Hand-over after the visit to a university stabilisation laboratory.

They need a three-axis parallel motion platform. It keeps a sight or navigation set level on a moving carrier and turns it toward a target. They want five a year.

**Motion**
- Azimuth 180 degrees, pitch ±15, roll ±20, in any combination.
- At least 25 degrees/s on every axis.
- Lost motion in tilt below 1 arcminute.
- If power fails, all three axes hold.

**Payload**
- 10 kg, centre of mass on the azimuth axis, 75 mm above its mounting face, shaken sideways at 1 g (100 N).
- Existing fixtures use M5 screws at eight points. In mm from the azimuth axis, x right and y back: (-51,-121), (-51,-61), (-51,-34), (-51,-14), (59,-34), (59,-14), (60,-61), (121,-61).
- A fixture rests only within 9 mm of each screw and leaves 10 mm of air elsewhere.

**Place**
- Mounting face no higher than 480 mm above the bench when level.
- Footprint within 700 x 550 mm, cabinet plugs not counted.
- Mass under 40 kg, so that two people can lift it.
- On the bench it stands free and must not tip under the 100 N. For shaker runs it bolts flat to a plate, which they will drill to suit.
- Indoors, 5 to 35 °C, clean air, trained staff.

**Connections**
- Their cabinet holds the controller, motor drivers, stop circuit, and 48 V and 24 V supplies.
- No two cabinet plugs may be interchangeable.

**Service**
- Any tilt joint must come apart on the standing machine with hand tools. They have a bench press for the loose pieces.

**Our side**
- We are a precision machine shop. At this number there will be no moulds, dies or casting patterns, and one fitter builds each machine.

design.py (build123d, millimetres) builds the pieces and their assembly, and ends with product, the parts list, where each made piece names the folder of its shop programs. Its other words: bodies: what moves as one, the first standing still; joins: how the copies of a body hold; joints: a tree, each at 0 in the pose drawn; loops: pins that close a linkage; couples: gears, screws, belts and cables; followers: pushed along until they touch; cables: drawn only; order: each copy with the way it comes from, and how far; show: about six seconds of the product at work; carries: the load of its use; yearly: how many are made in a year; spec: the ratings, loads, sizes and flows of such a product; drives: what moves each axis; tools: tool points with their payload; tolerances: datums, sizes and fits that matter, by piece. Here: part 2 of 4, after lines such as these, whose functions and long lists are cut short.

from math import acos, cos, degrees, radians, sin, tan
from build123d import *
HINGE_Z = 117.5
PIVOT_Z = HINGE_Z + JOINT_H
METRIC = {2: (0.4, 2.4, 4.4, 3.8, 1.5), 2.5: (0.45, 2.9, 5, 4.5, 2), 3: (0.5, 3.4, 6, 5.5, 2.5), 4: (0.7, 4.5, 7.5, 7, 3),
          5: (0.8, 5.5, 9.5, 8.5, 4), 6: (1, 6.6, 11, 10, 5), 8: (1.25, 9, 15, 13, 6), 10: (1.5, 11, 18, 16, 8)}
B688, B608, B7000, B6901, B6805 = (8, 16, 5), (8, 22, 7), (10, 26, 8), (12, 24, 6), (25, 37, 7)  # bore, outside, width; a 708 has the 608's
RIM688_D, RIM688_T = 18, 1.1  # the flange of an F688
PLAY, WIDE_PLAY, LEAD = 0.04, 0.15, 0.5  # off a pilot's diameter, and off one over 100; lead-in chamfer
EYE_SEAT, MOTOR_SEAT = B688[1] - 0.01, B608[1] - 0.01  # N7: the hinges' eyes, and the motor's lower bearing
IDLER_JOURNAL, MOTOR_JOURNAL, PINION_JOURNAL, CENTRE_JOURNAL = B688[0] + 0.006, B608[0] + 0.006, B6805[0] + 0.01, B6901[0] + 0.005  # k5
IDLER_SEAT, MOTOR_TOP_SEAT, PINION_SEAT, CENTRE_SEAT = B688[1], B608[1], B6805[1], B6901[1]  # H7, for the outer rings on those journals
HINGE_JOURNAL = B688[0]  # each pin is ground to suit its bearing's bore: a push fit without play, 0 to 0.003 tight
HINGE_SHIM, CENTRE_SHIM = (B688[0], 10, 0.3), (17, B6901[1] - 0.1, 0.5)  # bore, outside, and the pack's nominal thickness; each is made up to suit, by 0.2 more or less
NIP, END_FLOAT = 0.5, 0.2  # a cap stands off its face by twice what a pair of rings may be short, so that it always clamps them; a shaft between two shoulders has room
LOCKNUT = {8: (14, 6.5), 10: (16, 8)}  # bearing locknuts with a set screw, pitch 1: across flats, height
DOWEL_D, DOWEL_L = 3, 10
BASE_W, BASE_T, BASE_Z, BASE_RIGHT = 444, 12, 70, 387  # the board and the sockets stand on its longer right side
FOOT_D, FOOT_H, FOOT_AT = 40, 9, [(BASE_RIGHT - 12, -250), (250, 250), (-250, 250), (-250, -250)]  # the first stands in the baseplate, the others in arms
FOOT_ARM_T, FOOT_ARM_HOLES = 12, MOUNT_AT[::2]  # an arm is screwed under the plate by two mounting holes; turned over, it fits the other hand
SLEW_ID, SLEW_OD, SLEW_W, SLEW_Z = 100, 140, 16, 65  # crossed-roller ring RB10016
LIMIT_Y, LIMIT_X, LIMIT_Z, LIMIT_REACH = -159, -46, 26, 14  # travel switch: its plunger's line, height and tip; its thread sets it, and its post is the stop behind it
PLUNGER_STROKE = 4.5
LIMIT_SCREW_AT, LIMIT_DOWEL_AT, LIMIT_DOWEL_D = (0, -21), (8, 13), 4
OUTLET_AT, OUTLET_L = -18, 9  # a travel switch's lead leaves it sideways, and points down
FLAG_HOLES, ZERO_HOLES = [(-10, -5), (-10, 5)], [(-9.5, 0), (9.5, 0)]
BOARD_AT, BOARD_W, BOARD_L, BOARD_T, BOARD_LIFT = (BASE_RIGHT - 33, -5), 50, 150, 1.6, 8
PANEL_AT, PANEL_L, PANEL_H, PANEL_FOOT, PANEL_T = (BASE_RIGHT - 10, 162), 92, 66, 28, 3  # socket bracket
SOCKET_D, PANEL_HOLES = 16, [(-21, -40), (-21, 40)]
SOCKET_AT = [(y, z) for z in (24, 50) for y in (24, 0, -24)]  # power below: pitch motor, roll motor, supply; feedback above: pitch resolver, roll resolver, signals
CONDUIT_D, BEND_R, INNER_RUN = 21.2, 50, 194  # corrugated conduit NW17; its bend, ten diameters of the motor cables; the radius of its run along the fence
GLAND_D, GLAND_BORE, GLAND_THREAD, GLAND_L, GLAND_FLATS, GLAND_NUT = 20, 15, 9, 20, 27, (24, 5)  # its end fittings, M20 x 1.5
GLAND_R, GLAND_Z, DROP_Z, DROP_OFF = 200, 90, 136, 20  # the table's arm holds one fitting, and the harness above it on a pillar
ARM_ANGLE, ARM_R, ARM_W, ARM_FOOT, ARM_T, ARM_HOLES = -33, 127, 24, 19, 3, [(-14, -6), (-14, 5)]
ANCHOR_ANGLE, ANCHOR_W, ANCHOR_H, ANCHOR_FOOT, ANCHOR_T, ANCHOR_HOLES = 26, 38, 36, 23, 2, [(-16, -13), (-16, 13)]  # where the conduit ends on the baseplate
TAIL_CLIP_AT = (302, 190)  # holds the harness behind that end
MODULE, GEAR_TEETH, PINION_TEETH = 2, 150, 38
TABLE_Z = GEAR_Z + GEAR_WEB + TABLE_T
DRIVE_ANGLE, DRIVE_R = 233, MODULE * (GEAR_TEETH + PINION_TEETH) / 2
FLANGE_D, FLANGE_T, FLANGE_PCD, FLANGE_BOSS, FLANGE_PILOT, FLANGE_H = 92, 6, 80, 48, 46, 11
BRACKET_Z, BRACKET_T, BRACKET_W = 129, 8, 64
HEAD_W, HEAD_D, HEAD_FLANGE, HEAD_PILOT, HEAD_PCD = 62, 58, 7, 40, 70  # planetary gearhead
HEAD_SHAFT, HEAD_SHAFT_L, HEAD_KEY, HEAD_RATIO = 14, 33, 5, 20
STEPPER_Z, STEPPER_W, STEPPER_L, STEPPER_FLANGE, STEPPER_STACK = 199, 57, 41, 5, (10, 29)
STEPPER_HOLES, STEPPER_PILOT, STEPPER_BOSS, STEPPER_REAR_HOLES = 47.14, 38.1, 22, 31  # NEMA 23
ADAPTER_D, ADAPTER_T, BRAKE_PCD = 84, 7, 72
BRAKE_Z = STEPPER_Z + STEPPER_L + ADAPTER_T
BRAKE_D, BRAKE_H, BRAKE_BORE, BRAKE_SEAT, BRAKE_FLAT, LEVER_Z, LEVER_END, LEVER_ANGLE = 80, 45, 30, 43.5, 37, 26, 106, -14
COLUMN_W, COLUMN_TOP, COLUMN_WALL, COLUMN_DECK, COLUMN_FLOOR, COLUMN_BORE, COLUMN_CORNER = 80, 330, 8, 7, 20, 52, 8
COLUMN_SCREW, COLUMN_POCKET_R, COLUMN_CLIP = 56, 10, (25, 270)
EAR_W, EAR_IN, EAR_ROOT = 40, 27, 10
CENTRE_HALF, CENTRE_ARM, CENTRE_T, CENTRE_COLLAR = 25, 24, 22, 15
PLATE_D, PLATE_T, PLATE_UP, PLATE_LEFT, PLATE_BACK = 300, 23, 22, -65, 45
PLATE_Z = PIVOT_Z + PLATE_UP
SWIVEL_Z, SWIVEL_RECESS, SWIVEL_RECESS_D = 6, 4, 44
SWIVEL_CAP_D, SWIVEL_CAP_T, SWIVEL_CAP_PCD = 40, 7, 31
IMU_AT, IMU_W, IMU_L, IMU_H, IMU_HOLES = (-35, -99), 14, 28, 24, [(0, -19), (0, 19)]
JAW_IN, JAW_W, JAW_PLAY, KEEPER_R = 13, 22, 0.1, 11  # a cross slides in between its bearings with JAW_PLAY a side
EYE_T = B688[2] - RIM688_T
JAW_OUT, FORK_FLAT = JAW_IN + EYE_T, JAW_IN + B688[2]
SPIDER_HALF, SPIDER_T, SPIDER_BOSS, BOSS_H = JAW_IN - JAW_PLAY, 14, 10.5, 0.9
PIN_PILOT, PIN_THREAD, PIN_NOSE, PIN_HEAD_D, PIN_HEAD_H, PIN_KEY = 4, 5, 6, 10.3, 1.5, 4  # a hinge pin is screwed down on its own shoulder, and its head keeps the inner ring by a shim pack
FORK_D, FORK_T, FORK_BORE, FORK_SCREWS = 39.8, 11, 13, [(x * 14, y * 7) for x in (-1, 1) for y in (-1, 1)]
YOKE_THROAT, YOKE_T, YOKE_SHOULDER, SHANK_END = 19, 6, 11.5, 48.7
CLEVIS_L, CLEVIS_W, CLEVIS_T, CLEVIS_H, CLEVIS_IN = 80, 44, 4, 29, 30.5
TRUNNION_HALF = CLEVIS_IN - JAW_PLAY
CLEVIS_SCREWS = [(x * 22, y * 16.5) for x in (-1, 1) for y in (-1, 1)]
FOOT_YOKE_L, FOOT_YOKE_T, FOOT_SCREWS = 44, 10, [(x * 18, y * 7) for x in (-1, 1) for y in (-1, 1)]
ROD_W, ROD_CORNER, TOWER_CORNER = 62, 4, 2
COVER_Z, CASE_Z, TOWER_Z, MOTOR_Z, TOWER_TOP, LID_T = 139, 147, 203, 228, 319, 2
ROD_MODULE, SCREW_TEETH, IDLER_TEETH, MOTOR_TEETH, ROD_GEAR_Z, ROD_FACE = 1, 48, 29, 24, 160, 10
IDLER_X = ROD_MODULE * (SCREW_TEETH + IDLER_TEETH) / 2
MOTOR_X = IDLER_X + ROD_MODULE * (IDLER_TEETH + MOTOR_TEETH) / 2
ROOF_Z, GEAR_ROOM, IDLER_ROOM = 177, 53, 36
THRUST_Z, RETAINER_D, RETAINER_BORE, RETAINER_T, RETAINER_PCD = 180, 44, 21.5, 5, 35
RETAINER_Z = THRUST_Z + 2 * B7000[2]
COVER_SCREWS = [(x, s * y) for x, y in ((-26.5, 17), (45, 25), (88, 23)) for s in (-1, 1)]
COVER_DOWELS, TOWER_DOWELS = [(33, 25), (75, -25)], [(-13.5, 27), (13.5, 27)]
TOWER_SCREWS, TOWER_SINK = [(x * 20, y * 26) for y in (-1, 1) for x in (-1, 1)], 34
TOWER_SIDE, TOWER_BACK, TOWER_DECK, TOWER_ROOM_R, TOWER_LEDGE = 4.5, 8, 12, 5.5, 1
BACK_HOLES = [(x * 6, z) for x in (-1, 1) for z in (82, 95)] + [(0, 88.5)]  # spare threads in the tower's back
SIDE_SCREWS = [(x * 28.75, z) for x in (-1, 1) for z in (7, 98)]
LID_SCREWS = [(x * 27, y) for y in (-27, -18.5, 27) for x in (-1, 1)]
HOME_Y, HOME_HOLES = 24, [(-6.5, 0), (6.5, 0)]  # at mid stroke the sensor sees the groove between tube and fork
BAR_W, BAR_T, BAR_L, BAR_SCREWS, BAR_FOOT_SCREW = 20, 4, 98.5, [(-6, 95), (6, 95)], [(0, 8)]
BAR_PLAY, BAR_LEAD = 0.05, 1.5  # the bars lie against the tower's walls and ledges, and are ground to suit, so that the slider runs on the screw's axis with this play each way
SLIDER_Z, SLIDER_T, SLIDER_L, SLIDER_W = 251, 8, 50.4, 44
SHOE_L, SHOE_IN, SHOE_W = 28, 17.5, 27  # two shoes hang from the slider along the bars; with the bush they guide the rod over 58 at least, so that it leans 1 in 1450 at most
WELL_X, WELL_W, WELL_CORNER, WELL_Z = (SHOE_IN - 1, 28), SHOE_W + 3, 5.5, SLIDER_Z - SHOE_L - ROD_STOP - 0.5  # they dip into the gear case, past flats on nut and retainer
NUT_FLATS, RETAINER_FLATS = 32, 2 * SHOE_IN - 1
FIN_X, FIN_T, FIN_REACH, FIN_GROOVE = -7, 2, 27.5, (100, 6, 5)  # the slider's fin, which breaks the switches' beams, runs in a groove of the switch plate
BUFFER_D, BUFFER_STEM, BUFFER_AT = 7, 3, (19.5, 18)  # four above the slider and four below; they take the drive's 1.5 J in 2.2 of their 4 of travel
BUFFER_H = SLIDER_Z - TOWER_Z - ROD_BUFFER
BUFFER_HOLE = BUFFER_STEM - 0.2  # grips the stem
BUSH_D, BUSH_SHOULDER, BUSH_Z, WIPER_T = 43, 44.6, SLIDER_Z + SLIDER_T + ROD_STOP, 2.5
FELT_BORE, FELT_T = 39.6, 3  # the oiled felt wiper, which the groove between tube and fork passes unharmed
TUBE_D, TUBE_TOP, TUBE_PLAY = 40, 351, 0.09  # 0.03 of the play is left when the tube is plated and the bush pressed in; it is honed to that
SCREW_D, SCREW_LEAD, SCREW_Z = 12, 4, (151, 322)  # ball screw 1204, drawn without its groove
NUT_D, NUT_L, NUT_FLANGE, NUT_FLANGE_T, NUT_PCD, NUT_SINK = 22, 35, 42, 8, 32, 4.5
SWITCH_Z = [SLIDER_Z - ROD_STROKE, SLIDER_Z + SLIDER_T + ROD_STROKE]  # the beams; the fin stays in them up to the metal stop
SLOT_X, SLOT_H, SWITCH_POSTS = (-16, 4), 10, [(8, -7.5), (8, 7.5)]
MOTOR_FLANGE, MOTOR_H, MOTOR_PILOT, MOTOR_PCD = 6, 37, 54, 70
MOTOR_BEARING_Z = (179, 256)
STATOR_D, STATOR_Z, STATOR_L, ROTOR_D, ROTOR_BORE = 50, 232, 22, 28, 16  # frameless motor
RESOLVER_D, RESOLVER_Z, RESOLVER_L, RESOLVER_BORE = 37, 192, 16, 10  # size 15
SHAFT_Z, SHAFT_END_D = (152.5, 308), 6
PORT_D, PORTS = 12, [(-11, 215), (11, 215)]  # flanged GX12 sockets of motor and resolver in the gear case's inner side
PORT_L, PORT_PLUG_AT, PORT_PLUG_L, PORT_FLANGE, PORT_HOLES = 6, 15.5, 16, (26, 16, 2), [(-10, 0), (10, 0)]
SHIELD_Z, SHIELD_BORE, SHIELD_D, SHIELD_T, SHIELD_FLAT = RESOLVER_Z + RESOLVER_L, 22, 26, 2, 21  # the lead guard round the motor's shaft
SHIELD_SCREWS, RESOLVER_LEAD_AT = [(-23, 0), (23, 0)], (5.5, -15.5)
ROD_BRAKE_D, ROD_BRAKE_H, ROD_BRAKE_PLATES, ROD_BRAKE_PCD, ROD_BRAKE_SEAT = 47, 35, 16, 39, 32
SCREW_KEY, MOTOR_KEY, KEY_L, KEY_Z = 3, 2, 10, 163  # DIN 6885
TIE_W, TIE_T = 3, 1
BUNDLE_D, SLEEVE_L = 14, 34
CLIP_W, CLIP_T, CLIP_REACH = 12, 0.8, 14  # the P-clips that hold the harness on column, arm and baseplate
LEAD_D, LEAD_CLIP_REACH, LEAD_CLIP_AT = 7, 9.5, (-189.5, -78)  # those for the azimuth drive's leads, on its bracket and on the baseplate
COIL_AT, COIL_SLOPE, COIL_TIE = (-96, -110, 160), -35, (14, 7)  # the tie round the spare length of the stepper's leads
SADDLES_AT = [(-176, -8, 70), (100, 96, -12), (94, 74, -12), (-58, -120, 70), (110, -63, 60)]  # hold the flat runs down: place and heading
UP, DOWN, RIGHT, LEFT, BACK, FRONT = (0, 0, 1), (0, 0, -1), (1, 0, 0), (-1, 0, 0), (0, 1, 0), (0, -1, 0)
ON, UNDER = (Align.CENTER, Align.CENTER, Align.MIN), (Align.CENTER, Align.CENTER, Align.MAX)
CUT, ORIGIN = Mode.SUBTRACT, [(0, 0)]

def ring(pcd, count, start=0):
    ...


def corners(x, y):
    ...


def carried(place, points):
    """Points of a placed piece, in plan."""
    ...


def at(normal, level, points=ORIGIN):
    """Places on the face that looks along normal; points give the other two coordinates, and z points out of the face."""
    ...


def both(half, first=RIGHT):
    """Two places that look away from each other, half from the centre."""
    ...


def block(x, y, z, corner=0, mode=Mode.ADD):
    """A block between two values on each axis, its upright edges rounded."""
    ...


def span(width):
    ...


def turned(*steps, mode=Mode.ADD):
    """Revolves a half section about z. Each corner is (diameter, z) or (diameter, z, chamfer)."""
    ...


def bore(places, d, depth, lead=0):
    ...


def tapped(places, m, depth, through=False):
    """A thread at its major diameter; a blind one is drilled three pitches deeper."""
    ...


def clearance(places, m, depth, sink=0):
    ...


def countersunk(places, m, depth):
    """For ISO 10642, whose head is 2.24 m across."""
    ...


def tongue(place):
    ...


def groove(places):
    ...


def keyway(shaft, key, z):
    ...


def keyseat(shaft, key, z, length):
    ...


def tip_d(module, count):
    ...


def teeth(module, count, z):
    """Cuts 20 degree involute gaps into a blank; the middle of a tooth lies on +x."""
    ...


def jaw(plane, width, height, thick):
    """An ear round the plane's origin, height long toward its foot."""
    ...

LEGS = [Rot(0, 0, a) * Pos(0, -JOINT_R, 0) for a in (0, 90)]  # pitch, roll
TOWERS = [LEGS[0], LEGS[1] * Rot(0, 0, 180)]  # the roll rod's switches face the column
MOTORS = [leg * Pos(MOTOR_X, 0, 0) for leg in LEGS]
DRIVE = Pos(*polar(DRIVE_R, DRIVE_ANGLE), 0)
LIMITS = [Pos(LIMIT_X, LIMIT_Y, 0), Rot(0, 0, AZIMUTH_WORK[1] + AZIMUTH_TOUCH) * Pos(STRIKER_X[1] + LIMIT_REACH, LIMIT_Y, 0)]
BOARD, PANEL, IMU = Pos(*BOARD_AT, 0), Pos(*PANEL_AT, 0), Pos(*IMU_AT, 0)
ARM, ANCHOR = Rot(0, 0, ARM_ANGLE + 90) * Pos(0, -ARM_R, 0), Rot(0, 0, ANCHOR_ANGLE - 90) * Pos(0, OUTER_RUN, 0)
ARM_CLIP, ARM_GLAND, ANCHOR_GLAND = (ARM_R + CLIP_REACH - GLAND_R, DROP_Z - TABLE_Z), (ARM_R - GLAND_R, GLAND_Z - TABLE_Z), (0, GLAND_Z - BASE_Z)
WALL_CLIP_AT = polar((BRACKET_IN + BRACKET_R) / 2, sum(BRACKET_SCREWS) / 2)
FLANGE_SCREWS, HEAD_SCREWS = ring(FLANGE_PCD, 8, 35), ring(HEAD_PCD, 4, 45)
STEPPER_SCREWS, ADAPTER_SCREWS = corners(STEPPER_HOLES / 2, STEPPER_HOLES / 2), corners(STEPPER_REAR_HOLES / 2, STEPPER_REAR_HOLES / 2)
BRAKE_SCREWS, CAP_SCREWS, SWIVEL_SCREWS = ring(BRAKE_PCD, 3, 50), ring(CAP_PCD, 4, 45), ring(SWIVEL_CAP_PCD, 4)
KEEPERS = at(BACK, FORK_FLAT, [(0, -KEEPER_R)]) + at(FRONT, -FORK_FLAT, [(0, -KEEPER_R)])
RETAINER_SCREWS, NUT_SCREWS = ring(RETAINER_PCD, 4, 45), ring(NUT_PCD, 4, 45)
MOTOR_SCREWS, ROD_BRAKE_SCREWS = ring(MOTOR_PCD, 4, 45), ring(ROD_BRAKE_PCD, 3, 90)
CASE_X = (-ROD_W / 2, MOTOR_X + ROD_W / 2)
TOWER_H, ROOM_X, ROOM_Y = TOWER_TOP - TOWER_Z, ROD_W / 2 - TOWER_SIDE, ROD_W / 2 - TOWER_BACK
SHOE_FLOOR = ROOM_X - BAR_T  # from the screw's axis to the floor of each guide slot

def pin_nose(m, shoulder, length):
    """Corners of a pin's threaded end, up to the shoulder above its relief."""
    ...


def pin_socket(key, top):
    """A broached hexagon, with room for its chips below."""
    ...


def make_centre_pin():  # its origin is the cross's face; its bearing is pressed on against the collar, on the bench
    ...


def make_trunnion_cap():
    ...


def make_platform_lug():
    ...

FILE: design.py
def make_swivel_cap():
    spigot = PLATE_T + NIP - SWIVEL_Z - 2 * B608[2]
    with BuildPart() as cap:
        turned((0, SWIVEL_CAP_T - 2), (18, SWIVEL_CAP_T - 2), (18, -spigot), (B608[1] - PLAY, -spigot, 0.3), (B608[1] - PLAY, 0), (SWIVEL_CAP_D, 0), (SWIVEL_CAP_D, SWIVEL_CAP_T, 0.3), (0, SWIVEL_CAP_T))
        clearance(at(UP, SWIVEL_CAP_T, SWIVEL_SCREWS), 3, SWIVEL_CAP_T, sink=3.2)
        tapped(at(UP, SWIVEL_CAP_T, ring(SWIVEL_CAP_PCD, 2, 135)), 2.5, SWIVEL_CAP_T, through=True)  # jacking holes
    return cap.part


# ================================================================ small Hooke joints; each piece's origin is the joint's centre
def bearing_eyes(inside, first=RIGHT):
    """Two F688 seats in line. The bearings are pressed in from outside up to their flanges, on the bench."""
    bore(both(inside + EYE_T, first), EYE_SEAT, EYE_T, 0.3)


def pin_seats(half, first=RIGHT):
    """Two bosses in line, each bored and tapped for a hinge pin; the threads of a short axis meet."""
    with Locations(*both(half - 0.3, first)):
        Cylinder(SPIDER_BOSS / 2, BOSS_H - 0.3, align=UNDER)
        Cone(SPIDER_BOSS / 2, SPIDER_BOSS / 2 - 0.3, 0.3, align=ON)
    bore(both(half, first), B688[0], PIN_PILOT, 0.3)
    if half > SPIDER_HALF:
        tapped(both(half, first), PIN_THREAD, PIN_PILOT + PIN_NOSE + 1.5)
    else:
        tapped(at(first, half), PIN_THREAD, 2 * half, through=True)


def make_hinge_pin():  # its origin is the cross's boss
    neck = JAW_PLAY + B688[2] + HINGE_SHIM[2]
    with BuildPart() as pin:
        turned(*pin_nose(PIN_THREAD, -PIN_PILOT, PIN_NOSE), (HINGE_JOURNAL, -PIN_PILOT, 0.3), (HINGE_JOURNAL, neck), (PIN_HEAD_D, neck),
               (PIN_HEAD_D, neck + PIN_HEAD_H, 0.3), (0, neck + PIN_HEAD_H))
        pin_socket(PIN_KEY, neck + PIN_HEAD_H)
    return pin.part


def make_upper_yoke():
    top, seat = YOKE_THROAT + YOKE_T, PLATE_UP + SWIVEL_Z
    with BuildPart() as yoke:
        jaw(Plane.YZ.offset(-JAW_OUT), JAW_W, top, 2 * JAW_OUT)
        block(span(2 * JAW_IN), span(JAW_W), (-JAW_W, YOKE_THROAT), mode=CUT)
        turned((0, top), (YOKE_SHOULDER, top), (YOKE_SHOULDER, seat), (B608[0], seat), (B608[0], SHANK_END, 0.8), (0, SHANK_END))
        bearing_eyes(JAW_IN)
    return yoke.part


def make_spider():
    with BuildPart() as spider:
        block(span(2 * (SPIDER_HALF - BOSS_H)), span(2 * (SPIDER_HALF - BOSS_H)), span(SPIDER_T), corner=4)
        pin_seats(SPIDER_HALF)
        pin_seats(SPIDER_HALF, BACK)
    return spider.part


def make_rod_fork():
    foot = TUBE_TOP - PIVOT_Z
    floor = foot + FORK_T
    with BuildPart() as fork:
        jaw(Plane.XZ.offset(-FORK_D / 2), JAW_W, floor, FORK_D)
        block(span(JAW_W), span(2 * JAW_IN), (floor, JAW_W), mode=CUT)
        Cylinder(FORK_D / 2, 4 * JAW_W, mode=Mode.INTERSECT)
        turned((FORK_BORE, foot - 3, LEAD), (NUT_D - PLAY, foot - 3, LEAD), (NUT_D - PLAY, foot), (FORK_D, foot, LEAD), (FORK_D, floor), (FORK_BORE, floor))
        with BuildSketch(Plane.XZ.offset(FORK_FLAT), Plane((0, FORK_FLAT, 0), x_dir=LEFT, z_dir=BACK)) as flats:
            with Locations((0, 2.5)):
                SlotOverall(35, 18, rotation=90)
        extrude(flats.sketch, FORK_D / 2 - FORK_FLAT, mode=CUT)
        bore(both(FORK_FLAT, BACK), RIM688_D + 0.2, RIM688_T)
        bearing_eyes(JAW_IN, BACK)
        tapped(KEEPERS, 2.5, FORK_FLAT - JAW_IN, through=True)
        clearance(at(UP, floor, FORK_SCREWS), 3, FORK_T)
    return fork.part


def make_lower_clevis():
    foot = TABLE_Z - HINGE_Z
    with BuildPart() as clevis:
        block(span(CLEVIS_L), span(CLEVIS_W), (foot, foot + CLEVIS_H))
        fillet(clevis.edges().filter_by(Axis.X).group_by(Axis.Z)[-1], 4)
        block(span(2 * CLEVIS_IN), span(CLEVIS_W), (foot + CLEVIS_T, CLEVIS_H), mode=CUT)
        bore(both(CLEVIS_L / 2), RIM688_D + 2, CLEVIS_L / 2 - CLEVIS_IN - EYE_T)
        bearing_eyes(CLEVIS_IN)
        clearance(at(UP, foot + CLEVIS_T, CLEVIS_SCREWS), 4, CLEVIS_T)
        tongue(at(DOWN, foot)[0])
    return clevis.part


def make_trunnion_block():  # the pitch rod's single hinge
    top = COVER_Z - HINGE_Z
    with BuildPart() as trunnion:
        block(span(2 * (TRUNNION_HALF - BOSS_H)), span(2 * (SPIDER_HALF - BOSS_H)), (-SPIDER_T / 2, top))
        pin_seats(TRUNNION_HALF)
        tapped(at(UP, top, FOOT_SCREWS), 4, 10)
        tongue(Pos(0, 0, top))
    return trunnion.part


def make_lower_cross():  # the roll rod's Hooke joint
    with BuildPart() as cross:
        block(span(2 * (TRUNNION_HALF - BOSS_H)), span(2 * (SPIDER_HALF - BOSS_H)), span(SPIDER_T), corner=4)
        pin_seats(TRUNNION_HALF)
        pin_seats(SPIDER_HALF, BACK)
    return cross.part


def make_lower_yoke():
    top = COVER_Z - HINGE_Z
    with BuildPart() as yoke:
        jaw(Plane.XZ.offset(-JAW_OUT), JAW_W, top, 2 * JAW_OUT)
        block(span(JAW_W), span(2 * JAW_IN), (-JAW_W, top), mode=CUT)
        block(span(FOOT_YOKE_L), span(2 * JAW_OUT), (top - FOOT_YOKE_T, top))
        bearing_eyes(JAW_IN, BACK)
        tapped(at(UP, top, FOOT_SCREWS), 4, FOOT_YOKE_T, through=True)
        tongue(Pos(0, 0, top))
    return yoke.part


# ================================================================ push rod
def make_case_cover():
    thick = CASE_Z - COVER_Z
    with BuildPart() as cover:
        block(CASE_X, span(ROD_W), (0, thick), corner=ROD_CORNER)
        bore(at(UP, thick, [(IDLER_X, 0)]), IDLER_SEAT, B688[2], LEAD)
        bore(at(UP, thick, [(IDLER_X, 0)]), 13.5, B688[2] + 1)
        clearance(at(UP, thick, FOOT_SCREWS), 4, thick, sink=4)
        clearance(at(DOWN, 0, COVER_SCREWS), 4, thick, sink=4)
        bore(at(UP, thick, COVER_DOWELS), DOWEL_D, DOWEL_L / 2 + 1)
        groove(at(DOWN, 0))
    return cover.part


def make_gear_case():
    low, high, roof, motor = TOWER_Z - CASE_Z, MOTOR_Z - CASE_Z, ROOF_Z - CASE_Z, [(MOTOR_X, 0)]
    with BuildPart() as case:
        block(CASE_X, span(ROD_W), (0, high), corner=ROD_CORNER)
        block((-ROD_W, ROD_W / 2 + 0.2), span(ROD_W), (low, high), mode=CUT)
        with BuildSketch() as room:
            Circle(GEAR_ROOM / 2)
            with Locations((MOTOR_X / 2, 0)):
                SlotCenterToCenter(MOTOR_X, IDLER_ROOM)
        extrude(room.sketch, roof, mode=CUT)
        bore(at(UP, low), RETAINER_D, TOWER_Z - RETAINER_Z + NIP, LEAD)
        bore(at(UP, RETAINER_Z - NIP - CASE_Z), B7000[1], RETAINER_Z - NIP - THRUST_Z, LEAD)
        bore(at(UP, low), RETAINER_BORE, low)
        tapped(at(UP, RETAINER_Z - NIP - CASE_Z, RETAINER_SCREWS), 3, 8)
        for side in (-1, 1):
            block(sorted(side * x for x in WELL_X), span(WELL_W), (WELL_Z - CASE_Z, low), corner=WELL_CORNER, mode=CUT)
        bore(at(DOWN, roof, [(IDLER_X, 0)]), IDLER_SEAT, B688[2] + END_FLOAT, LEAD)
        bore(at(DOWN, roof, [(IDLER_X, 0)]), 13.5, B688[2] + 1)
        bore(at(UP, high, motor), MOTOR_PILOT, MOTOR_Z - RESOLVER_Z - RESOLVER_L, LEAD)
        bore(at(UP, RESOLVER_Z + RESOLVER_L - CASE_Z, motor), RESOLVER_D, RESOLVER_L, LEAD)
        bore(at(UP, RESOLVER_Z - CASE_Z, motor), MOTOR_SEAT, RESOLVER_Z - MOTOR_BEARING_Z[0], LEAD)
        bore(at(UP, high, motor), 18, high)
        tapped(at(UP, SHIELD_Z - CASE_Z, [(MOTOR_X + x, y) for x, y in SHIELD_SCREWS]), 3, 7)
        ports, below, above = ([(MOTOR_X + x, z + dz - CASE_Z) for x, z in PORTS] for dz, _ in ORIGIN + PORT_HOLES)
        bore(at(BACK, ROD_W / 2, ports), PORT_D, 11)
        tapped(at(BACK, ROD_W / 2, below), 2.5, 5.5)
        tapped(at(BACK, ROD_W / 2, above), 2.5, 8, through=True)
        tapped(at(UP, high, [(MOTOR_X + x, y) for x, y in MOTOR_SCREWS]), 4, 10)
        tapped(at(DOWN, 0, COVER_SCREWS), 4, 10)
        clearance(at(DOWN, 0, TOWER_SCREWS), 4, low, sink=TOWER_SINK)
        bore(at(DOWN, 0, COVER_DOWELS) + at(UP, low, corners(*TOWER_DOWELS[1])), DOWEL_D, DOWEL_L / 2 + 1)  # the tower stands either way round
    return case.part


def make_bearing_retainer():
    with BuildPart() as retainer:
        turned((RETAINER_BORE, 0), (RETAINER_D - 0.1, 0), (RETAINER_D - 0.1, RETAINER_T), (RETAINER_BORE, RETAINER_T, LEAD))
        block(span(RETAINER_FLATS), span(RETAINER_D), (0, RETAINER_T), mode=Mode.INTERSECT)
        countersunk(at(UP, RETAINER_T, RETAINER_SCREWS), 3, RETAINER_T)
    return retainer.part


def make_lead_guard():  # its tube reaches into the stator, so that no lead can touch what turns; its ribs part the motor's leads from the resolver's
    top, rim = STATOR_Z + 1 - SHIELD_Z, MOTOR_PILOT - 0.5
    with BuildPart() as guard:
        turned((SHIELD_BORE, 0), (rim, 0, LEAD), (rim, SHIELD_T), (SHIELD_D, SHIELD_T), (SHIELD_D, top, LEAD), (SHIELD_BORE, top, LEAD))
        for side in (-1, 1):
            block(span(SHIELD_T), sorted((side * (SHIELD_D / 2 - 1), side * (rim / 2 - 1))), (0, MOTOR_Z - 4 - SHIELD_Z))
        block(span(rim), (SHIELD_FLAT, rim), (0, top), mode=CUT)
        clearance(at(UP, SHIELD_T, SHIELD_SCREWS), 3, SHIELD_T)
        bore(at(UP, SHIELD_T, [RESOLVER_LEAD_AT]), 4, SHIELD_T)
    return guard.part


def keyed_gear(count, shaft, key, hub, height):
    tip = tip_d(ROD_MODULE, count)
    turned((shaft, 0, 0.3), (tip, 0), (tip, ROD_FACE), (hub, ROD_FACE), (hub, height, 0.3), (shaft, height, 0.3))
    keyway(shaft, key, (0, height))
    teeth(ROD_MODULE, count, (0, ROD_FACE))


def make_screw_gear():
    with BuildPart() as gear:
        keyed_gear(SCREW_TEETH, B7000[0], SCREW_KEY, 16, THRUST_Z - ROD_GEAR_Z)
    return gear.part


def make_motor_pinion():
    with BuildPart() as gear:
        keyed_gear(MOTOR_TEETH, B608[0], MOTOR_KEY, 13, MOTOR_BEARING_Z[0] - ROD_GEAR_Z)
    return gear.part


def make_idler():
    tip, low, high = tip_d(ROD_MODULE, IDLER_TEETH), CASE_Z - ROD_GEAR_Z, ROOF_Z - ROD_GEAR_Z
    d, width = IDLER_JOURNAL, B688[2]
    with BuildPart() as gear:
        turned((0, low - width), (d, low - width, LEAD), (d, low), (SPIDER_BOSS, low), (SPIDER_BOSS, 0), (tip, 0), (tip, ROD_FACE),
               (SPIDER_BOSS, ROD_FACE), (SPIDER_BOSS, high), (d, high), (d, high + width, LEAD), (0, high + width))
        teeth(ROD_MODULE, IDLER_TEETH, (0, ROD_FACE))
    return gear.part


def make_motor_shaft():  # its origin is the gear's lower face
    low, high = (z - ROD_GEAR_Z for z in SHAFT_Z)
    seat, resolver, rotor = (z - ROD_GEAR_Z for z in (MOTOR_BEARING_Z[0] + B608[2], RESOLVER_Z + RESOLVER_L, STATOR_Z + 2))
    upper, d = MOTOR_BEARING_Z[1] - ROD_GEAR_Z, B608[0]
    with BuildPart() as shaft:
        turned((0, low), (d, low, 0.8), (d, seat), (RESOLVER_BORE, seat, 0.3), (RESOLVER_BORE, resolver), (18, resolver, LEAD), (18, rotor),
               (ROTOR_BORE - PLAY, rotor), (ROTOR_BORE - PLAY, upper - 3, LEAD), (11.5, upper - 3), (11.5, upper), (MOTOR_JOURNAL, upper),
               (MOTOR_JOURNAL, upper + B608[2] + 1, LEAD), (SHAFT_END_D, upper + B608[2] + 1), (SHAFT_END_D, high, LEAD), (0, high))
        keyseat(d, MOTOR_KEY, KEY_Z - ROD_GEAR_Z, KEY_L)
        block((SHAFT_END_D / 2 - 0.5, d), span(d), (upper + B608[2] + 3, high), mode=CUT)  # flat for the brake's hub
    return shaft.part


def make_motor_housing():
    stator, seat = STATOR_Z + STATOR_L - MOTOR_Z, MOTOR_BEARING_Z[1] - MOTOR_Z
    with BuildPart() as housing:
        block(span(ROD_W), span(ROD_W), (0, MOTOR_FLANGE), corner=ROD_CORNER)
        turned((0, -3), (MOTOR_PILOT - PLAY, -3, LEAD), (MOTOR_PILOT - PLAY, 0), (ROD_W - 0.4, 0), (ROD_W - 0.4, MOTOR_H, 1.5), (0, MOTOR_H))
        bore(at(DOWN, -3), STATOR_D + PLAY, stator + 3, LEAD)
        bore(at(DOWN, stator), STATOR_D - 6, seat - stator)
        bore(at(DOWN, seat), MOTOR_TOP_SEAT, B608[2] + END_FLOAT, LEAD)
        bore(at(UP, MOTOR_H), 18, MOTOR_H)
        clearance(at(UP, MOTOR_FLANGE, MOTOR_SCREWS), 4, MOTOR_FLANGE)
        tapped(at(UP, MOTOR_H, ROD_BRAKE_SCREWS), 3, MOTOR_H - seat, through=True)
    return housing.part

def make_tower():
    half = ROD_W / 2
    with BuildPart() as tower:
        block(span(ROD_W), (-ROOM_Y, half), (0, TOWER_H))
        fillet(tower.edges().filter_by(Axis.Z).group_by(Axis.Y)[-1], TOWER_CORNER)
        for wall, back_wall in ((ROOM_X, (BAR_W - BAR_PLAY) / 2), (ROOM_X - TOWER_LEDGE, ROOM_Y)):  # the step between them places the guide bars
            with BuildSketch(Plane.XZ.offset(-back_wall)) as room:
                RectangleRounded(2 * wall, 2 * (TOWER_H - TOWER_DECK), TOWER_ROOM_R)
            extrude(room.sketch, ROOM_Y + back_wall, mode=CUT)
        bore(at(UP, TOWER_H), BUSH_D, TOWER_DECK, 0.3)
        tapped(at(UP, TOWER_H, LID_SCREWS[2:]), 3, 7)
        tapped(at(UP, TOWER_H, [(x, HOME_Y + y) for x, y in HOME_HOLES]), 2, 6)
        tapped(at(FRONT, -ROOM_Y, SIDE_SCREWS), 2.5, 6)
        tapped(at(DOWN, 0, TOWER_SCREWS[2:]), 4, 10)
        bore(at(DOWN, 0, TOWER_DOWELS), DOWEL_D, DOWEL_L / 2 + 1)
        tapped(at(BACK, half, BACK_HOLES), 3, 5)
        clearance(at(RIGHT, half, BAR_SCREWS) + at(LEFT, -half, BAR_SCREWS), 4, TOWER_SIDE)
        countersunk(at(RIGHT, half, BAR_FOOT_SCREW) + at(LEFT, -half, BAR_FOOT_SCREW), 3, TOWER_SIDE)
    return tower.part


def make_switch_plate():
    half = ROD_W / 2
    with BuildPart() as plate:
        block(span(ROD_W), (-half, -ROOM_Y), (0, TOWER_H))
        fillet(plate.edges().filter_by(Axis.Z).group_by(Axis.Y)[0], 1)
        with BuildSketch(Plane.XZ.offset(half)) as slots:
            with Locations(*[(sum(SLOT_X) / 2, z - TOWER_Z) for z in SWITCH_Z]):
                RectangleRounded(SLOT_X[1] - SLOT_X[0], SLOT_H, 2)
        extrude(slots.sketch, -TOWER_BACK, mode=CUT)
        with BuildSketch(Plane.XZ.offset(ROOM_Y)) as way_of_fin:
            with Locations((FIN_X, sum(SWITCH_Z) / 2 - TOWER_Z)):
                SlotOverall(*FIN_GROOVE[:2], rotation=90)
        extrude(way_of_fin.sketch, FIN_GROOVE[2], mode=CUT)
        clearance(at(FRONT, -half, SIDE_SCREWS), 2.5, TOWER_BACK)
        tapped(at(FRONT, -half, [(x, z - TOWER_Z + dz) for z in SWITCH_Z for x, dz in SWITCH_POSTS]), 3, TOWER_BACK, through=True)
        tapped(at(UP, TOWER_H, LID_SCREWS[:2]), 3, 7)
        tapped(at(DOWN, 0, TOWER_SCREWS[:2]), 4, 10)
    return plate.part


def make_tower_cover():
    with BuildPart() as lid:
        block(span(ROD_W), span(ROD_W), (0, LID_T), corner=TOWER_CORNER)
        bore(at(UP, LID_T), TUBE_D + 1, LID_T)
        clearance(at(UP, LID_T, LID_SCREWS), 3, LID_T)
        clearance(at(UP, LID_T, [(x, HOME_Y + y) for x, y in HOME_HOLES]), 2, LID_T)
    return lid.part


def make_rod_bush():
    shoulder, top = TOWER_TOP - TOWER_DECK - BUSH_Z, TOWER_TOP - WIPER_T - BUSH_Z
    with BuildPart() as bush:
        turned((TUBE_D, 0, 0.3), (BUSH_SHOULDER, 0, 0.3), (BUSH_SHOULDER, shoulder), (BUSH_D + 0.05, shoulder), (BUSH_D + 0.05, top, LEAD), (TUBE_D, top, 0.3))
    return bush.part


def make_wiper():
    with BuildPart() as wiper:
        turned((FELT_BORE, 0), (BUSH_D, 0), (BUSH_D, FELT_T), (FELT_BORE, FELT_T))
    return wiper.part


def make_guide_bar(stock=0):  # stock: what is left on its back and its three running faces for grinding
    with BuildPart() as bar:
        block((BAR_PLAY / 2 - BAR_T - stock, stock), span(BAR_W - BAR_PLAY + 2 * stock), (0, BAR_L))
        chamfer(bar.edges().filter_by(Axis.X).group_by(Axis.Z)[0], BAR_LEAD)
        tapped(at(RIGHT, stock, BAR_SCREWS), 4, BAR_T + 2 * stock, through=True)
        tapped(at(RIGHT, stock, BAR_FOOT_SCREW), 3, BAR_T + 2 * stock, through=True)
    return bar.part


def make_slider():
    with BuildPart() as slider:
        with BuildSketch() as plan:
            RectangleRounded(SLIDER_L, SLIDER_W, 2)
            with Locations((FIN_X, -FIN_REACH / 2)):
                Rectangle(FIN_T, FIN_REACH)
        extrude(plan.sketch, SLIDER_T)
        for side in (-1, 1):
            block(sorted((side * SHOE_IN, side * SLIDER_L / 2)), span(SHOE_W), (-SHOE_L, 0), corner=3)
            block(sorted((side * SHOE_FLOOR, side * ROOM_X)), span(BAR_W), (-SHOE_L, SLIDER_T), mode=CUT)
        bore(at(DOWN, 0), NUT_D, SLIDER_T, LEAD)
        clearance(at(DOWN, 0, NUT_SCREWS), 4, SLIDER_T)
        bore(at(DOWN, 0, corners(*BUFFER_AT)), BUFFER_HOLE, SLIDER_T)
    return slider.part


def make_rod_tube():
    length = TUBE_TOP - SLIDER_Z - SLIDER_T
    with BuildPart() as tube:
        turned((NUT_D, 0, LEAD), (TUBE_D - TUBE_PLAY, 0, LEAD), (TUBE_D - TUBE_PLAY, length, LEAD), (NUT_D, length, LEAD))
        tapped(at(DOWN, 0, NUT_SCREWS), 4, 10)
        tapped(at(UP, length, FORK_SCREWS), 3, 7)
    return tube.part


# ================================================================ bought parts
def hexagon(across, z):
    with BuildSketch(Plane.XY.offset(z[0])) as plan:
        RegularPolygon(across / 2, 6, major_radius=False)
    extrude(plan.sketch, z[1] - z[0])


def key_socket(across, top, depth):
    with BuildSketch(Plane.XY.offset(top)) as plan:
        RegularPolygon(across / 2, 6, major_radius=False)
    extrude(plan.sketch, -depth, mode=CUT)


def make_cap_screw(m, length):
    head, key = METRIC[m][3:]
    with BuildPart() as screw:
        turned((0, -length), (m, -length, 0.12 * m), (m, 0), (head, 0), (head, m, 0.1 * m), (0, m))
        key_socket(key, m, 0.55 * m)
    return screw.part


def make_button_screw(m, length):
    head, high, key = {2.5: (6, 1.5, 1.5), 3: (5.7, 1.65, 2), 4: (7.6, 2.2, 2.5)}[m]  # the M2.5 has a flange, which laps 0.9 over a 688
    with BuildPart() as screw:
        turned((0, -length), (m, -length, 0.12 * m), (m, 0), (head, 0), (head, 0.15 * high), (0.9 * head, 0.4 * high), (0.45 * head, high), (0, high))
        key_socket(key, high, 0.6 * high)
    return screw.part


def make_flat_screw(m, length):  # ISO 10642
    with BuildPart() as screw:
        turned((0, -length), (m, -length, 0.1 * m), (m, -0.62 * m), (2.24 * m, 0), (0, 0))
        key_socket({3: 2, 5: 3}[m], 0, 0.37 * m)
    return screw.part


def make_set_screw(m, length):
    with BuildPart() as screw:
        turned((0, -length), (m, -length, 0.12 * m), (m, 0), (0, 0))
        key_socket(m / 2, 0, m / 2)
    return screw.part


def make_nut(m, across, high):
    with BuildPart() as nut:
        hexagon(across, (0, high))
        bore(at(UP, high), m, high)
    return nut.part


def make_ring(inside, outside, high):
    with BuildPart() as washer:
        turned((inside, 0), (outside, 0), (outside, high), (inside, high))
    return washer.part


def make_buffer():
    """Its stem points to -z."""
    with BuildPart() as buffer:
        turned((0, -3.5), (BUFFER_STEM, -3.5, 0.3), (BUFFER_STEM, 0), (BUFFER_D, 0), (BUFFER_D, BUFFER_H, LEAD), (0, BUFFER_H))
    return buffer.part


def make_pin(d, length):
    with BuildPart() as pin:
        turned((0, 0), (d, 0, d / 10), (d, length, d / 10), (0, length))
    return pin.part


def make_key(size, length):
    with BuildPart() as key:
        with BuildSketch(Plane.YZ):
            with Locations((0, length / 2)):
                SlotOverall(length, size, rotation=90)
        extrude(amount=size)
    return key.part


def make_bearing(d, outside, width, flanged=False):
    """Inner and outer ring; the shields go with the outer one."""
    land, shield = d + 0.32 * (outside - d), outside - 0.32 * (outside - d)
    with BuildPart() as outer:
        turned((shield, 0), (outside, 0, 0.3), (outside, width, 0.3), (shield, width), (shield, width - 0.3), (land + 0.1, width - 0.3), (land + 0.1, 0.3), (shield, 0.3))
        if flanged:
            turned((outside - 1, width - RIM688_T), (RIM688_D, width - RIM688_T), (RIM688_D, width), (outside - 1, width))
    with BuildPart() as inner:
        turned((d, 0, 0.3), (land, 0), (land, width), (d, width, 0.3))
    return inner.part, outer.part


def make_foot():
    with BuildPart() as foot:
        turned((0, 0), (FOOT_D, 0, 1), (FOOT_D, FOOT_H - 3), (FOOT_D - 6, FOOT_H - 1), (10, FOOT_H), (10, BASE_Z - 1, 1), (0, BASE_Z - 1))
    return foot.part


def make_gearhead():
    """Case, output shaft, and the sun gear's collar, which clamps the motor's shaft."""
    top = STEPPER_Z - BRACKET_Z
    with BuildPart() as case:
        block(span(HEAD_W), span(HEAD_W), (0, HEAD_FLANGE), corner=3)
        block(span(STEPPER_W), span(STEPPER_W), (top - 8, top), corner=5)
        turned((0, -3), (HEAD_PILOT - PLAY, -3, LEAD), (HEAD_PILOT - PLAY, 0), (HEAD_D - 1.2, 0), (HEAD_D - 1.2, top), (0, top))
        bore(at(DOWN, -3), 17.1, 10)
        bore(at(UP, top), STEPPER_PILOT + PLAY, top - HEAD_FLANGE)
        clearance(at(UP, HEAD_FLANGE, HEAD_SCREWS), 5, HEAD_FLANGE)
        tapped(at(UP, top, STEPPER_SCREWS), 4, 8, through=True)
        bore(at(LEFT, -HEAD_D / 2, [(0, top - 13)]), 6, HEAD_D / 2)  # reaches the collar's clamp screw
    with BuildPart() as output:
        turned((0, -HEAD_SHAFT_L), (HEAD_SHAFT - 0.01, -HEAD_SHAFT_L, LEAD), (HEAD_SHAFT - 0.01, -5), (17, -5), (17, HEAD_FLANGE + 0.05), (38, HEAD_FLANGE + 0.05), (38, 42), (0, 42))
        keyseat(HEAD_SHAFT, HEAD_KEY, 3 - HEAD_SHAFT_L, 20)
    with BuildPart() as coupling:
        turned((0, 42.1), (38, 42.1), (38, 46), (22, 46), (22, top - 4), (8, top - 4, LEAD), (8, top - 21), (0, top - 21))
    return case.part, output.part, coupling.part


def make_stepper():
    """End bells, lamination stack and rotor."""
    parts = []
    for z in ((STEPPER_FLANGE, STEPPER_STACK[0]), STEPPER_STACK, (STEPPER_STACK[1], STEPPER_L)):
        with BuildPart() as body:
            with BuildSketch(Plane.XY.offset(z[0])) as plan:
                Rectangle(STEPPER_W - 0.4, STEPPER_W - 0.4)
                with Locations(*corners(STEPPER_W / 2, STEPPER_W / 2)):
                    RectangleRounded(19.5, 19.5, 4.8, mode=CUT)
            extrude(plan.sketch, z[1] - z[0])
            if z[0] == STEPPER_FLANGE:
                block(span(STEPPER_W), span(STEPPER_W), (0, STEPPER_FLANGE), corner=4)
                Cylinder(STEPPER_PILOT / 2, 1.6, align=UNDER)
                clearance(at(UP, STEPPER_FLANGE, STEPPER_SCREWS), 4, STEPPER_FLANGE)
            if z[1] == STEPPER_L:
                turned((0, STEPPER_L), (STEPPER_BOSS - PLAY, STEPPER_L), (STEPPER_BOSS - PLAY, STEPPER_L + 2, LEAD), (0, STEPPER_L + 2))
                tapped(at(UP, STEPPER_L, ADAPTER_SCREWS), 3, 6)
            bore(at(DOWN, -2), 35.2 if z == STEPPER_STACK else 8.1, STEPPER_L + 6)
        parts.append(body.part)
    low, high = STEPPER_STACK[0] + 0.1, STEPPER_STACK[1] - 0.1
    end = STEPPER_L + ADAPTER_T + BRAKE_H + 3
    with BuildPart() as rotor:
        turned((0, -20), (8, -20, LEAD), (8, low), (35, low), (35, high), (8, high), (8, STEPPER_L + 3), (6, STEPPER_L + 3), (6, end, LEAD), (0, end))
        block((2.5, 4), span(6), (STEPPER_L + ADAPTER_T, end), mode=CUT)
    return *parts, rotor.part


def brake_hub(z, hub, disc, disc_z):
    turned((0, z[0]), (hub, z[0]), (hub, disc_z[0]), (disc, disc_z[0]), (disc, disc_z[1]), (hub, disc_z[1]), (hub, z[1]), (0, z[1]))
    with BuildSketch(Plane.XY.offset(z[0])) as flatted:
        Circle(SHAFT_END_D / 2)
        with Locations((SHAFT_END_D - 0.5, 0)):
            Rectangle(SHAFT_END_D, SHAFT_END_D, mode=CUT)
    extrude(flatted.sketch, z[1] - z[0], mode=CUT)


def make_azimuth_brake():
    """Magnet body with armature and flange; release yoke with its rod; knob; friction disc on its hub."""
    screws = carried(Rot(0, 0, -LEVER_ANGLE), BRAKE_SCREWS)
    with BuildPart() as body:
        turned((BRAKE_BORE, 20), (BRAKE_D, 20), (BRAKE_D, BRAKE_H, 1), (BRAKE_BORE, BRAKE_H, LEAD))
        for side in (-1, 1):
            block(span(BRAKE_D), sorted((side * BRAKE_FLAT, side * BRAKE_D)), (20, BRAKE_H), mode=CUT)
        turned((BRAKE_BORE, 14), (BRAKE_D, 14), (BRAKE_D, 19.5), (BRAKE_D - 8, 19.5), (BRAKE_D - 8, 20), (BRAKE_BORE, 20))
        turned((BRAKE_BORE, 0), (ADAPTER_D, 0, LEAD), (ADAPTER_D, 4.5, LEAD), (BRAKE_BORE, 4.5))
        with Locations(*at(UP, 4.5, screws)):
            Cylinder(2.75, 9.5, align=ON)
        with Locations(*at(UP, 4.5, carried(Rot(0, 0, 60), screws))):  # the heads of the flange's own screws
            Cylinder(2.75, 3, align=ON)
        clearance(at(UP, BRAKE_H, screws), 4, BRAKE_H)
        bore(at(UP, BRAKE_H, screws), 10, BRAKE_H - BRAKE_SEAT)
        bore(at(UP, BRAKE_H, ring(66, 6, 25)), 4, 5, LEAD)
    with BuildPart() as yoke:
        bow = [(-6, BRAKE_FLAT), (17, BRAKE_FLAT), (35, 25), (43, 8)]
        outside = [(-6, BRAKE_FLAT + 3), (18, BRAKE_FLAT + 3), (37.5, 27), (46, 8.5)]
        with BuildSketch(Plane.XY.offset(LEVER_Z - 6)):
            Polygon(*bow, *[(x, -y) for x, y in bow[::-1]], *[(x, -y) for x, y in outside], *outside[::-1], align=None)
        extrude(amount=12)
        for side in (-1, 1):
            block((-6, 6), sorted((side * BRAKE_FLAT, side * (BRAKE_FLAT + 3))), (LEVER_Z - 6, LEVER_Z + 12))
            with Locations(*at(BACK if side > 0 else FRONT, side * (BRAKE_FLAT + 3), [(0, LEVER_Z + 3)])):
                Cylinder(4, 2.5, align=ON)
        with Locations(*at(RIGHT, 46, [(0, LEVER_Z)])):
            Cylinder(4, LEVER_END - 66, align=ON)
            Cylinder(5.5, 4, align=ON)
    with BuildPart() as knob:
        turned((0, 0), (10, 0), (14, 16), (14, 20, 1.5), (0, 20))
    with BuildPart() as disc:
        brake_hub((2, 24), 20, 60, (4.55, 13.95))
    return body.part, yoke.part, knob.part, disc.part


def make_rod_brake():
    """Coil body; mounting plate and armature on three spacers, with three guide posts between them; friction disc on its hub."""
    posts = carried(Rot(0, 0, 60), ROD_BRAKE_SCREWS)
    with BuildPart() as body:
        turned((7, ROD_BRAKE_PLATES), (ROD_BRAKE_D, ROD_BRAKE_PLATES), (ROD_BRAKE_D, ROD_BRAKE_H, LEAD), (7, ROD_BRAKE_H))
        clearance(at(UP, ROD_BRAKE_H, ROD_BRAKE_SCREWS), 3, ROD_BRAKE_H, sink=ROD_BRAKE_H - ROD_BRAKE_SEAT)
    with BuildPart() as plates:
        turned((16, 0), (ROD_BRAKE_D - 4, 0), (ROD_BRAKE_D - 4, 2.5), (ROD_BRAKE_D, 2.5), (ROD_BRAKE_D, 7, 0.3), (16, 7))
        turned((16, 11), (ROD_BRAKE_D, 11, 0.3), (ROD_BRAKE_D, 15), (ROD_BRAKE_D - 4, 15), (ROD_BRAKE_D - 4, ROD_BRAKE_PLATES), (16, ROD_BRAKE_PLATES))
        with Locations(*at(UP, 7, ROD_BRAKE_SCREWS)):
            Cylinder(3.4, 4, align=ON)
        bore(at(UP, ROD_BRAKE_PLATES, posts), 9, ROD_BRAKE_PLATES - 7)
        with Locations(*at(UP, 7, posts)):
            Cylinder(3.4, ROD_BRAKE_PLATES - 7, align=ON)
        clearance(at(UP, ROD_BRAKE_PLATES, ROD_BRAKE_SCREWS), 3, ROD_BRAKE_PLATES)
    with BuildPart() as disc:
        brake_hub((3, 14), 14, 31, (7.1, 10.9))
    return body.part, plates.part, disc.part


def make_ball_screw():
    """The screw with its machined end, about the gear's lower face; the nut, about its flange's top."""
    low, high, shoulder = (z - ROD_GEAR_Z for z in (*SCREW_Z, RETAINER_Z))
    with BuildPart() as screw:
        turned((0, low), (B7000[0], low, 0.8), (B7000[0], shoulder), (14, shoulder), (14, shoulder + 4), (SCREW_D, shoulder + 4), (SCREW_D, high, 1), (0, high))
        keyseat(B7000[0], SCREW_KEY, KEY_Z - ROD_GEAR_Z, KEY_L)
    with BuildPart() as nut:
        turned((SCREW_D + 0.1, -NUT_FLANGE_T), (NUT_FLANGE, -NUT_FLANGE_T, LEAD), (NUT_FLANGE, 0), (NUT_D - PLAY, 0),
               (NUT_D - PLAY, NUT_L - NUT_FLANGE_T, LEAD), (SCREW_D + 0.1, NUT_L - NUT_FLANGE_T))
        block(span(NUT_FLATS), span(2 * NUT_FLANGE), span(2 * NUT_L), mode=Mode.INTERSECT)
        clearance(at(DOWN, -NUT_FLANGE_T, NUT_SCREWS), 4, NUT_FLANGE_T, sink=NUT_SINK)
    return screw.part, nut.part


def make_rod_switch():
    """A slotted photoelectric switch, whose fork reaches through the switch plate, and its plug; y = 0 is the plate's face, and the beam lies at z = 0."""
    with BuildPart() as body:
        block((4.5, 13), (-1.6, 0), span(22))
        block((2, 20), (-7, 0), span(9))
        block((FIN_X - 6, 3.5), (-1, 2.5), span(6))
        for side in (-1, 1):
            block(sorted((FIN_X + side * 2.5, FIN_X + side * 6)), (0, TOWER_BACK - 0.5), span(6))
        clearance(at(FRONT, -1.6, SWITCH_POSTS), 3, 1.6)
    with BuildPart() as plug:
        block((20, 26), (-6.5, -1), span(7), corner=0.5)
    return body.part, plug.part


def make_pillar(high, m=3, across=5):
    """Hexagon pillar with a stud below and a thread above."""
    with BuildPart() as pillar:
        hexagon(across, (0, high))
        turned((0, -2 * m), (m, -2 * m, 0.1 * m), (m, 0), (0, 0))
        bore(at(UP, high), m, 2 * m)
    return pillar.part


def make_home_sensor():
    with BuildPart() as sensor:
        block(span(18), span(6), (0, 3), corner=1)
        block(span(7), span(6), (0, 31), corner=0.5)
        block(span(6), (3, 4.5), (17, 31))
        clearance(at(UP, 3, HOME_HOLES), 2, 3)
    return sensor.part


def make_travel_switch():
    """M8 barrel with its outlet toward +x, and its plunger toward +z; z = 0 is the middle of the bracket."""
    with BuildPart() as barrel:
        turned((0, OUTLET_AT - 2.5), (8, OUTLET_AT - 2.5, LEAD), (8, 9, LEAD), (4.1, 9), (4.1, 5), (5.6, 5), (5.6, 3 - PLUNGER_STROKE), (0, 3 - PLUNGER_STROKE))
        with Locations(*at(RIGHT, 0, [(0, OUTLET_AT)])):
            Cylinder(1.8, OUTLET_L, align=ON)
    with BuildPart() as plunger:
        turned((0, 3), (5.5, 3), (5.5, 5), (4, 5), (4, LIMIT_REACH, 1), (0, LIMIT_REACH))
    return barrel.part, plunger.part


def make_zero_switch():
    with BuildPart() as switch:
        block(span(25), span(6.5), (0, 3), corner=3)
        block(span(12.5), span(6.5), (0, 10.5))
        block(span(4), span(6.5), (3, 10.5), mode=CUT)
        clearance(at(UP, 3, ZERO_HOLES), 3, 3)
    return switch.part


def make_inertial_unit():
    with BuildPart() as unit:
        block(span(IMU_W), span(IMU_L), (-IMU_H, 0), corner=1)
        block(span(IMU_W), span(IMU_L + 18), (-3, 0), corner=3)
        clearance(at(DOWN, -3, IMU_HOLES), 3, 3)
    return unit.part


def make_socket():
    """Keyed round panel socket; its flange bears on z = 0."""
    with BuildPart() as socket:
        turned((0, -10), (SOCKET_D, -10, LEAD), (SOCKET_D, 0), (19, 0), (19, 2), (SOCKET_D, 2), (SOCKET_D, 8, LEAD), (12.5, 8), (12.5, 0), (0, 0))
        block((5, 6.5), span(2), (0, 8))
    return socket.part


def make_rod_socket():
    """Keyed GX12 socket; its flange bears on z = 0."""
    with BuildPart() as socket:
        turned((0, -PORT_L), (PORT_D - 0.2, -PORT_L, LEAD), (PORT_D - 0.2, 0), (PORT_D, 0), (PORT_D, 8, LEAD), (9, 8), (9, 2), (0, 2))
        with BuildSketch() as flange:
            SlotOverall(*PORT_FLANGE[:2])
        extrude(flange.sketch, PORT_FLANGE[2])
        clearance(at(UP, PORT_FLANGE[2], PORT_HOLES), 2.5, PORT_FLANGE[2])
        block((3.5, 4.8), span(1.5), (2, 8))
    return socket.part


def make_rod_plug():
    """Angled GX12 plug as it sits on its socket; the cable leaves toward +x."""
    with BuildPart() as plug:
        turned((PORT_D, 3, 0.3), (15, 3, LEAD), (15, 10, LEAD), (11, 10), (11, PORT_PLUG_AT + 5.5, 2), (0, PORT_PLUG_AT + 5.5), (0, 8), (PORT_D, 8))
        with Locations(*at(RIGHT, 0, [(0, PORT_PLUG_AT)])):
            Cylinder(4.5, PORT_PLUG_L, align=ON)
    return plug.part


def make_clip(d, reach):
    """P-clip round a bundle that runs along y; its screw stands at the origin."""
    outside = d / 2 + CLIP_T
    with BuildPart() as clip:
        jaw(Plane((0, 0, 0), x_dir=FRONT, z_dir=UP), CLIP_W, reach, 2 * CLIP_T)
        with Locations(*at(BACK, 0, [(reach, outside)])):
            Cylinder(outside, CLIP_W)
            Cylinder(d / 2, CLIP_W, mode=CUT)
        clearance(at(UP, 2 * CLIP_T), 4, 2 * CLIP_T)
    return clip.part


def make_conduit_fitting():
    """Its hexagon bears on z = 0; the conduit latches into it from +z."""
    with BuildPart() as fitting:
        turned((0, -GLAND_THREAD), (GLAND_D, -GLAND_THREAD, LEAD), (GLAND_D, 0), (GLAND_FLATS - 1, 0), (GLAND_FLATS - 1, GLAND_L, 1), (0, GLAND_L))
        hexagon(GLAND_FLATS, (0, 5))
        bore(at(DOWN, -GLAND_THREAD), GLAND_BORE, GLAND_THREAD + GLAND_L, 1)
        bore(at(UP, GLAND_L), CONDUIT_D + 0.3, GLAND_L - 5)
    return fitting.part


def make_saddle():
    """Self-adhesive clip over flat leads that run along x."""
    with BuildPart() as saddle:
        block(span(12), span(18), (0, 1), corner=2)
        block(span(6), span(16), (0, 4.6))
        block(span(6), span(13.6), (1, 3.6), mode=CUT)
    return saddle.part


def make_cable_tie(length, width):
    """Drawn tight round a bundle that runs along x."""
    with BuildPart() as tie:
        with BuildSketch(Plane.YZ):
            RectangleRounded(width + 2 * TIE_T, length + 2 * TIE_T, width / 2)
            RectangleRounded(width, length, width / 2 - TIE_T, mode=CUT)
        extrude(amount=TIE_W / 2, both=True)
        block(span(4.5), span(4.5), (length / 2 + 0.5, length / 2 + 5))
    return tie.part


# ================================================================ assembly
def up(z):
    return Pos(0, 0, z)


def on(frames, places):
    return [frame * place for frame in frames for place in places]


FOOT_ARMS = [up(BASE_Z - BASE_T - FOOT_ARM_T / 2) * turn for turn in (Rot(0, 0, 0), Rot(0, 180, 0), Rot(0, 0, 180))]
FOOT_ARM_SCREWS = [p for arm in FOOT_ARMS for p in carried(arm, FOOT_ARM_HOLES)]
CENTRE = up(PIVOT_Z)
TOPS, FEET = on(LEGS, [CENTRE]), on(LEGS, [up(HINGE_Z)])
SWITCHES = on(TOWERS, [Pos(0, -ROD_W / 2, z) for z in SWITCH_Z])
CAP_FACES = on([CENTRE], both(COLUMN_W / 2) + both(COLUMN_W / 2, BACK))
CENTRE_BEARINGS, CENTRE_PINS = (on([CENTRE], both(half) + both(half, BACK)) for half in (EAR_IN, CENTRE_HALF))
FORK_BEARINGS, YOKE_BEARINGS = on(TOPS, both(JAW_IN, BACK)), on(TOPS, both(JAW_IN))
CLEVIS_BEARINGS, CROSS_BEARINGS = on(FEET, both(CLEVIS_IN)), on(FEET[1:], both(JAW_IN, BACK))
SWIVEL_BEARINGS = on(LEGS, [up(PLATE_Z + SWIVEL_Z + k * B608[2]) for k in (0, 1)])
SCREW_BEARINGS = on(LEGS, [up(THRUST_Z + k * B7000[2]) for k in (0, 1)])
IDLER_BEARINGS = on(LEGS, [Pos(IDLER_X, 0, z) for z in (CASE_Z - B688[2], ROOF_Z)])
MOTOR_BEARINGS = on(MOTORS, [up(z) for z in MOTOR_BEARING_Z])
PLUNGERS = [limit * Plane((0, 0, BASE_Z + LIMIT_Z), x_dir=DOWN, z_dir=way).location for limit, way in zip(LIMITS, (RIGHT, LEFT))]
BAR_SIDES = on(TOWERS, [up(TOWER_Z) * Rot(0, 0, a) for a in (0, 180)])
ARM_PILLAR = ARM * Plane((ARM_T / 2, ARM_CLIP[0], DROP_Z), x_dir=FRONT, z_dir=RIGHT).location
CLIPS = [at(FRONT, -COLUMN_W / 2, [COLUMN_CLIP])[0], Pos(*TAIL_CLIP_AT, BASE_Z) * Rot(0, 0, -90), ARM_PILLAR * up(DROP_OFF)]
LEAD_CLIPS = [DRIVE * Pos(*WALL_CLIP_AT, BRACKET_Z) * Rot(0, 0, 90), Pos(*LEAD_CLIP_AT, BASE_Z)]
GLANDS = [ARM * Plane((-ARM_T / 2, ARM_GLAND[0], GLAND_Z), x_dir=UP, z_dir=LEFT).location, ANCHOR * Plane((ANCHOR_T / 2, 0, GLAND_Z), x_dir=UP, z_dir=RIGHT).location]
COIL = Pos(*COIL_AT) * Rot(0, -COIL_SLOPE, 0)
CLIP_AT = [(clip * Pos(CLIP_REACH, 0, BUNDLE_D / 2 + CLIP_T)).position for clip in CLIPS]
MOTOR_PORTS, RESOLVER_PORTS = (on(MOTORS, [Plane((x, ROD_W / 2, z), x_dir=UP, z_dir=BACK).location]) for x, z in PORTS)
SOCKETS = [PANEL * up(BASE_Z) * place * Rot(0, 0, 90 * k) for k, place in enumerate(at(RIGHT, PANEL_T / 2, SOCKET_AT))]  # neighbours are keyed different ways
SADDLES = [Pos(x, y, BASE_Z) * Rot(0, 0, heading) for x, y, heading in SADDLES_AT]
PINION_BEARING = DRIVE * up(BASE_Z + FLANGE_H - B6805[2])
# The small gear is turned so that its teeth lie in the large gear's gaps.
PINION_TURN = (DRIVE_ANGLE + 180 + 180 / PINION_TEETH + DRIVE_ANGLE * GEAR_TEETH / PINION_TEETH) % (360 / PINION_TEETH) + 15 * 360 / PINION_TEETH
PINION = DRIVE * Rot(0, 0, PINION_TURN)
BRAKE, FLIP = DRIVE * up(BRAKE_Z) * Rot(0, 0, LEVER_ANGLE), Rot(180, 0, 0)

if __name__ == "__main__":
    screw = {size: make_cap_screw(*size) for size in [(2, 6), (2, 10), (2.5, 6), (2.5, 12), (3, 6), (3, 8), (3, 10), (3, 16), (3, 40), (4, 8), (4, 10), (4, 12), (4, 14), (4, 20),
                                                      (4, 30), (4, 50), (5, 14), (5, 16), (5, 20), (5, 40), (6, 16), (6, 20), (6, 30), (8, 25)]}
    inner688, outer688 = make_bearing(*B688)
    _, flanged688 = make_bearing(*B688, flanged=True)
    inner608, outer608 = make_bearing(*B608)
    inner7000, outer7000 = make_bearing(*B7000)
    inner6901, outer6901 = make_bearing(*B6901)
    inner6805, outer6805 = make_bearing(*B6805)
    slew_inner, slew_outer = make_bearing(SLEW_ID, SLEW_OD, SLEW_W)

    head_case, head_output, head_input = make_gearhead()
    stepper_front, stepper_stack, stepper_rear, stepper_rotor = make_stepper()
    brake_body, brake_yoke, brake_knob, brake_disc = make_azimuth_brake()
    rod_brake_body, rod_brake_plates, rod_brake_disc = make_rod_brake()
    ball_screw, ball_nut = make_ball_screw()
    switch_body, switch_plug = make_rod_switch()
    travel_barrel, travel_plunger = make_travel_switch()
    dowel, bracket_dowel, locknut, hinge_pin, centre_pin = make_pin(DOWEL_D, DOWEL_L), make_pin(LIMIT_DOWEL_D, 14), make_nut(8, *LOCKNUT[8]), make_hinge_pin(), make_centre_pin()
    foot, foot_nut, trunnion_cap, guide_bar, lug = make_foot(), make_nut(10, 16, 8.4), make_trunnion_cap(), make_guide_bar(), make_platform_lug()
    pillar, switch_pillar, socket, socket_nut = make_pillar(BOARD_LIFT), make_pillar(10), make_socket(), make_nut(SOCKET_D, 19, 3)
    rod_socket, rod_plug, hinge_shim = make_rod_socket(), make_rod_plug(), make_ring(*HINGE_SHIM)

    def copies(places, piece):
        return [place * piece for place in places]
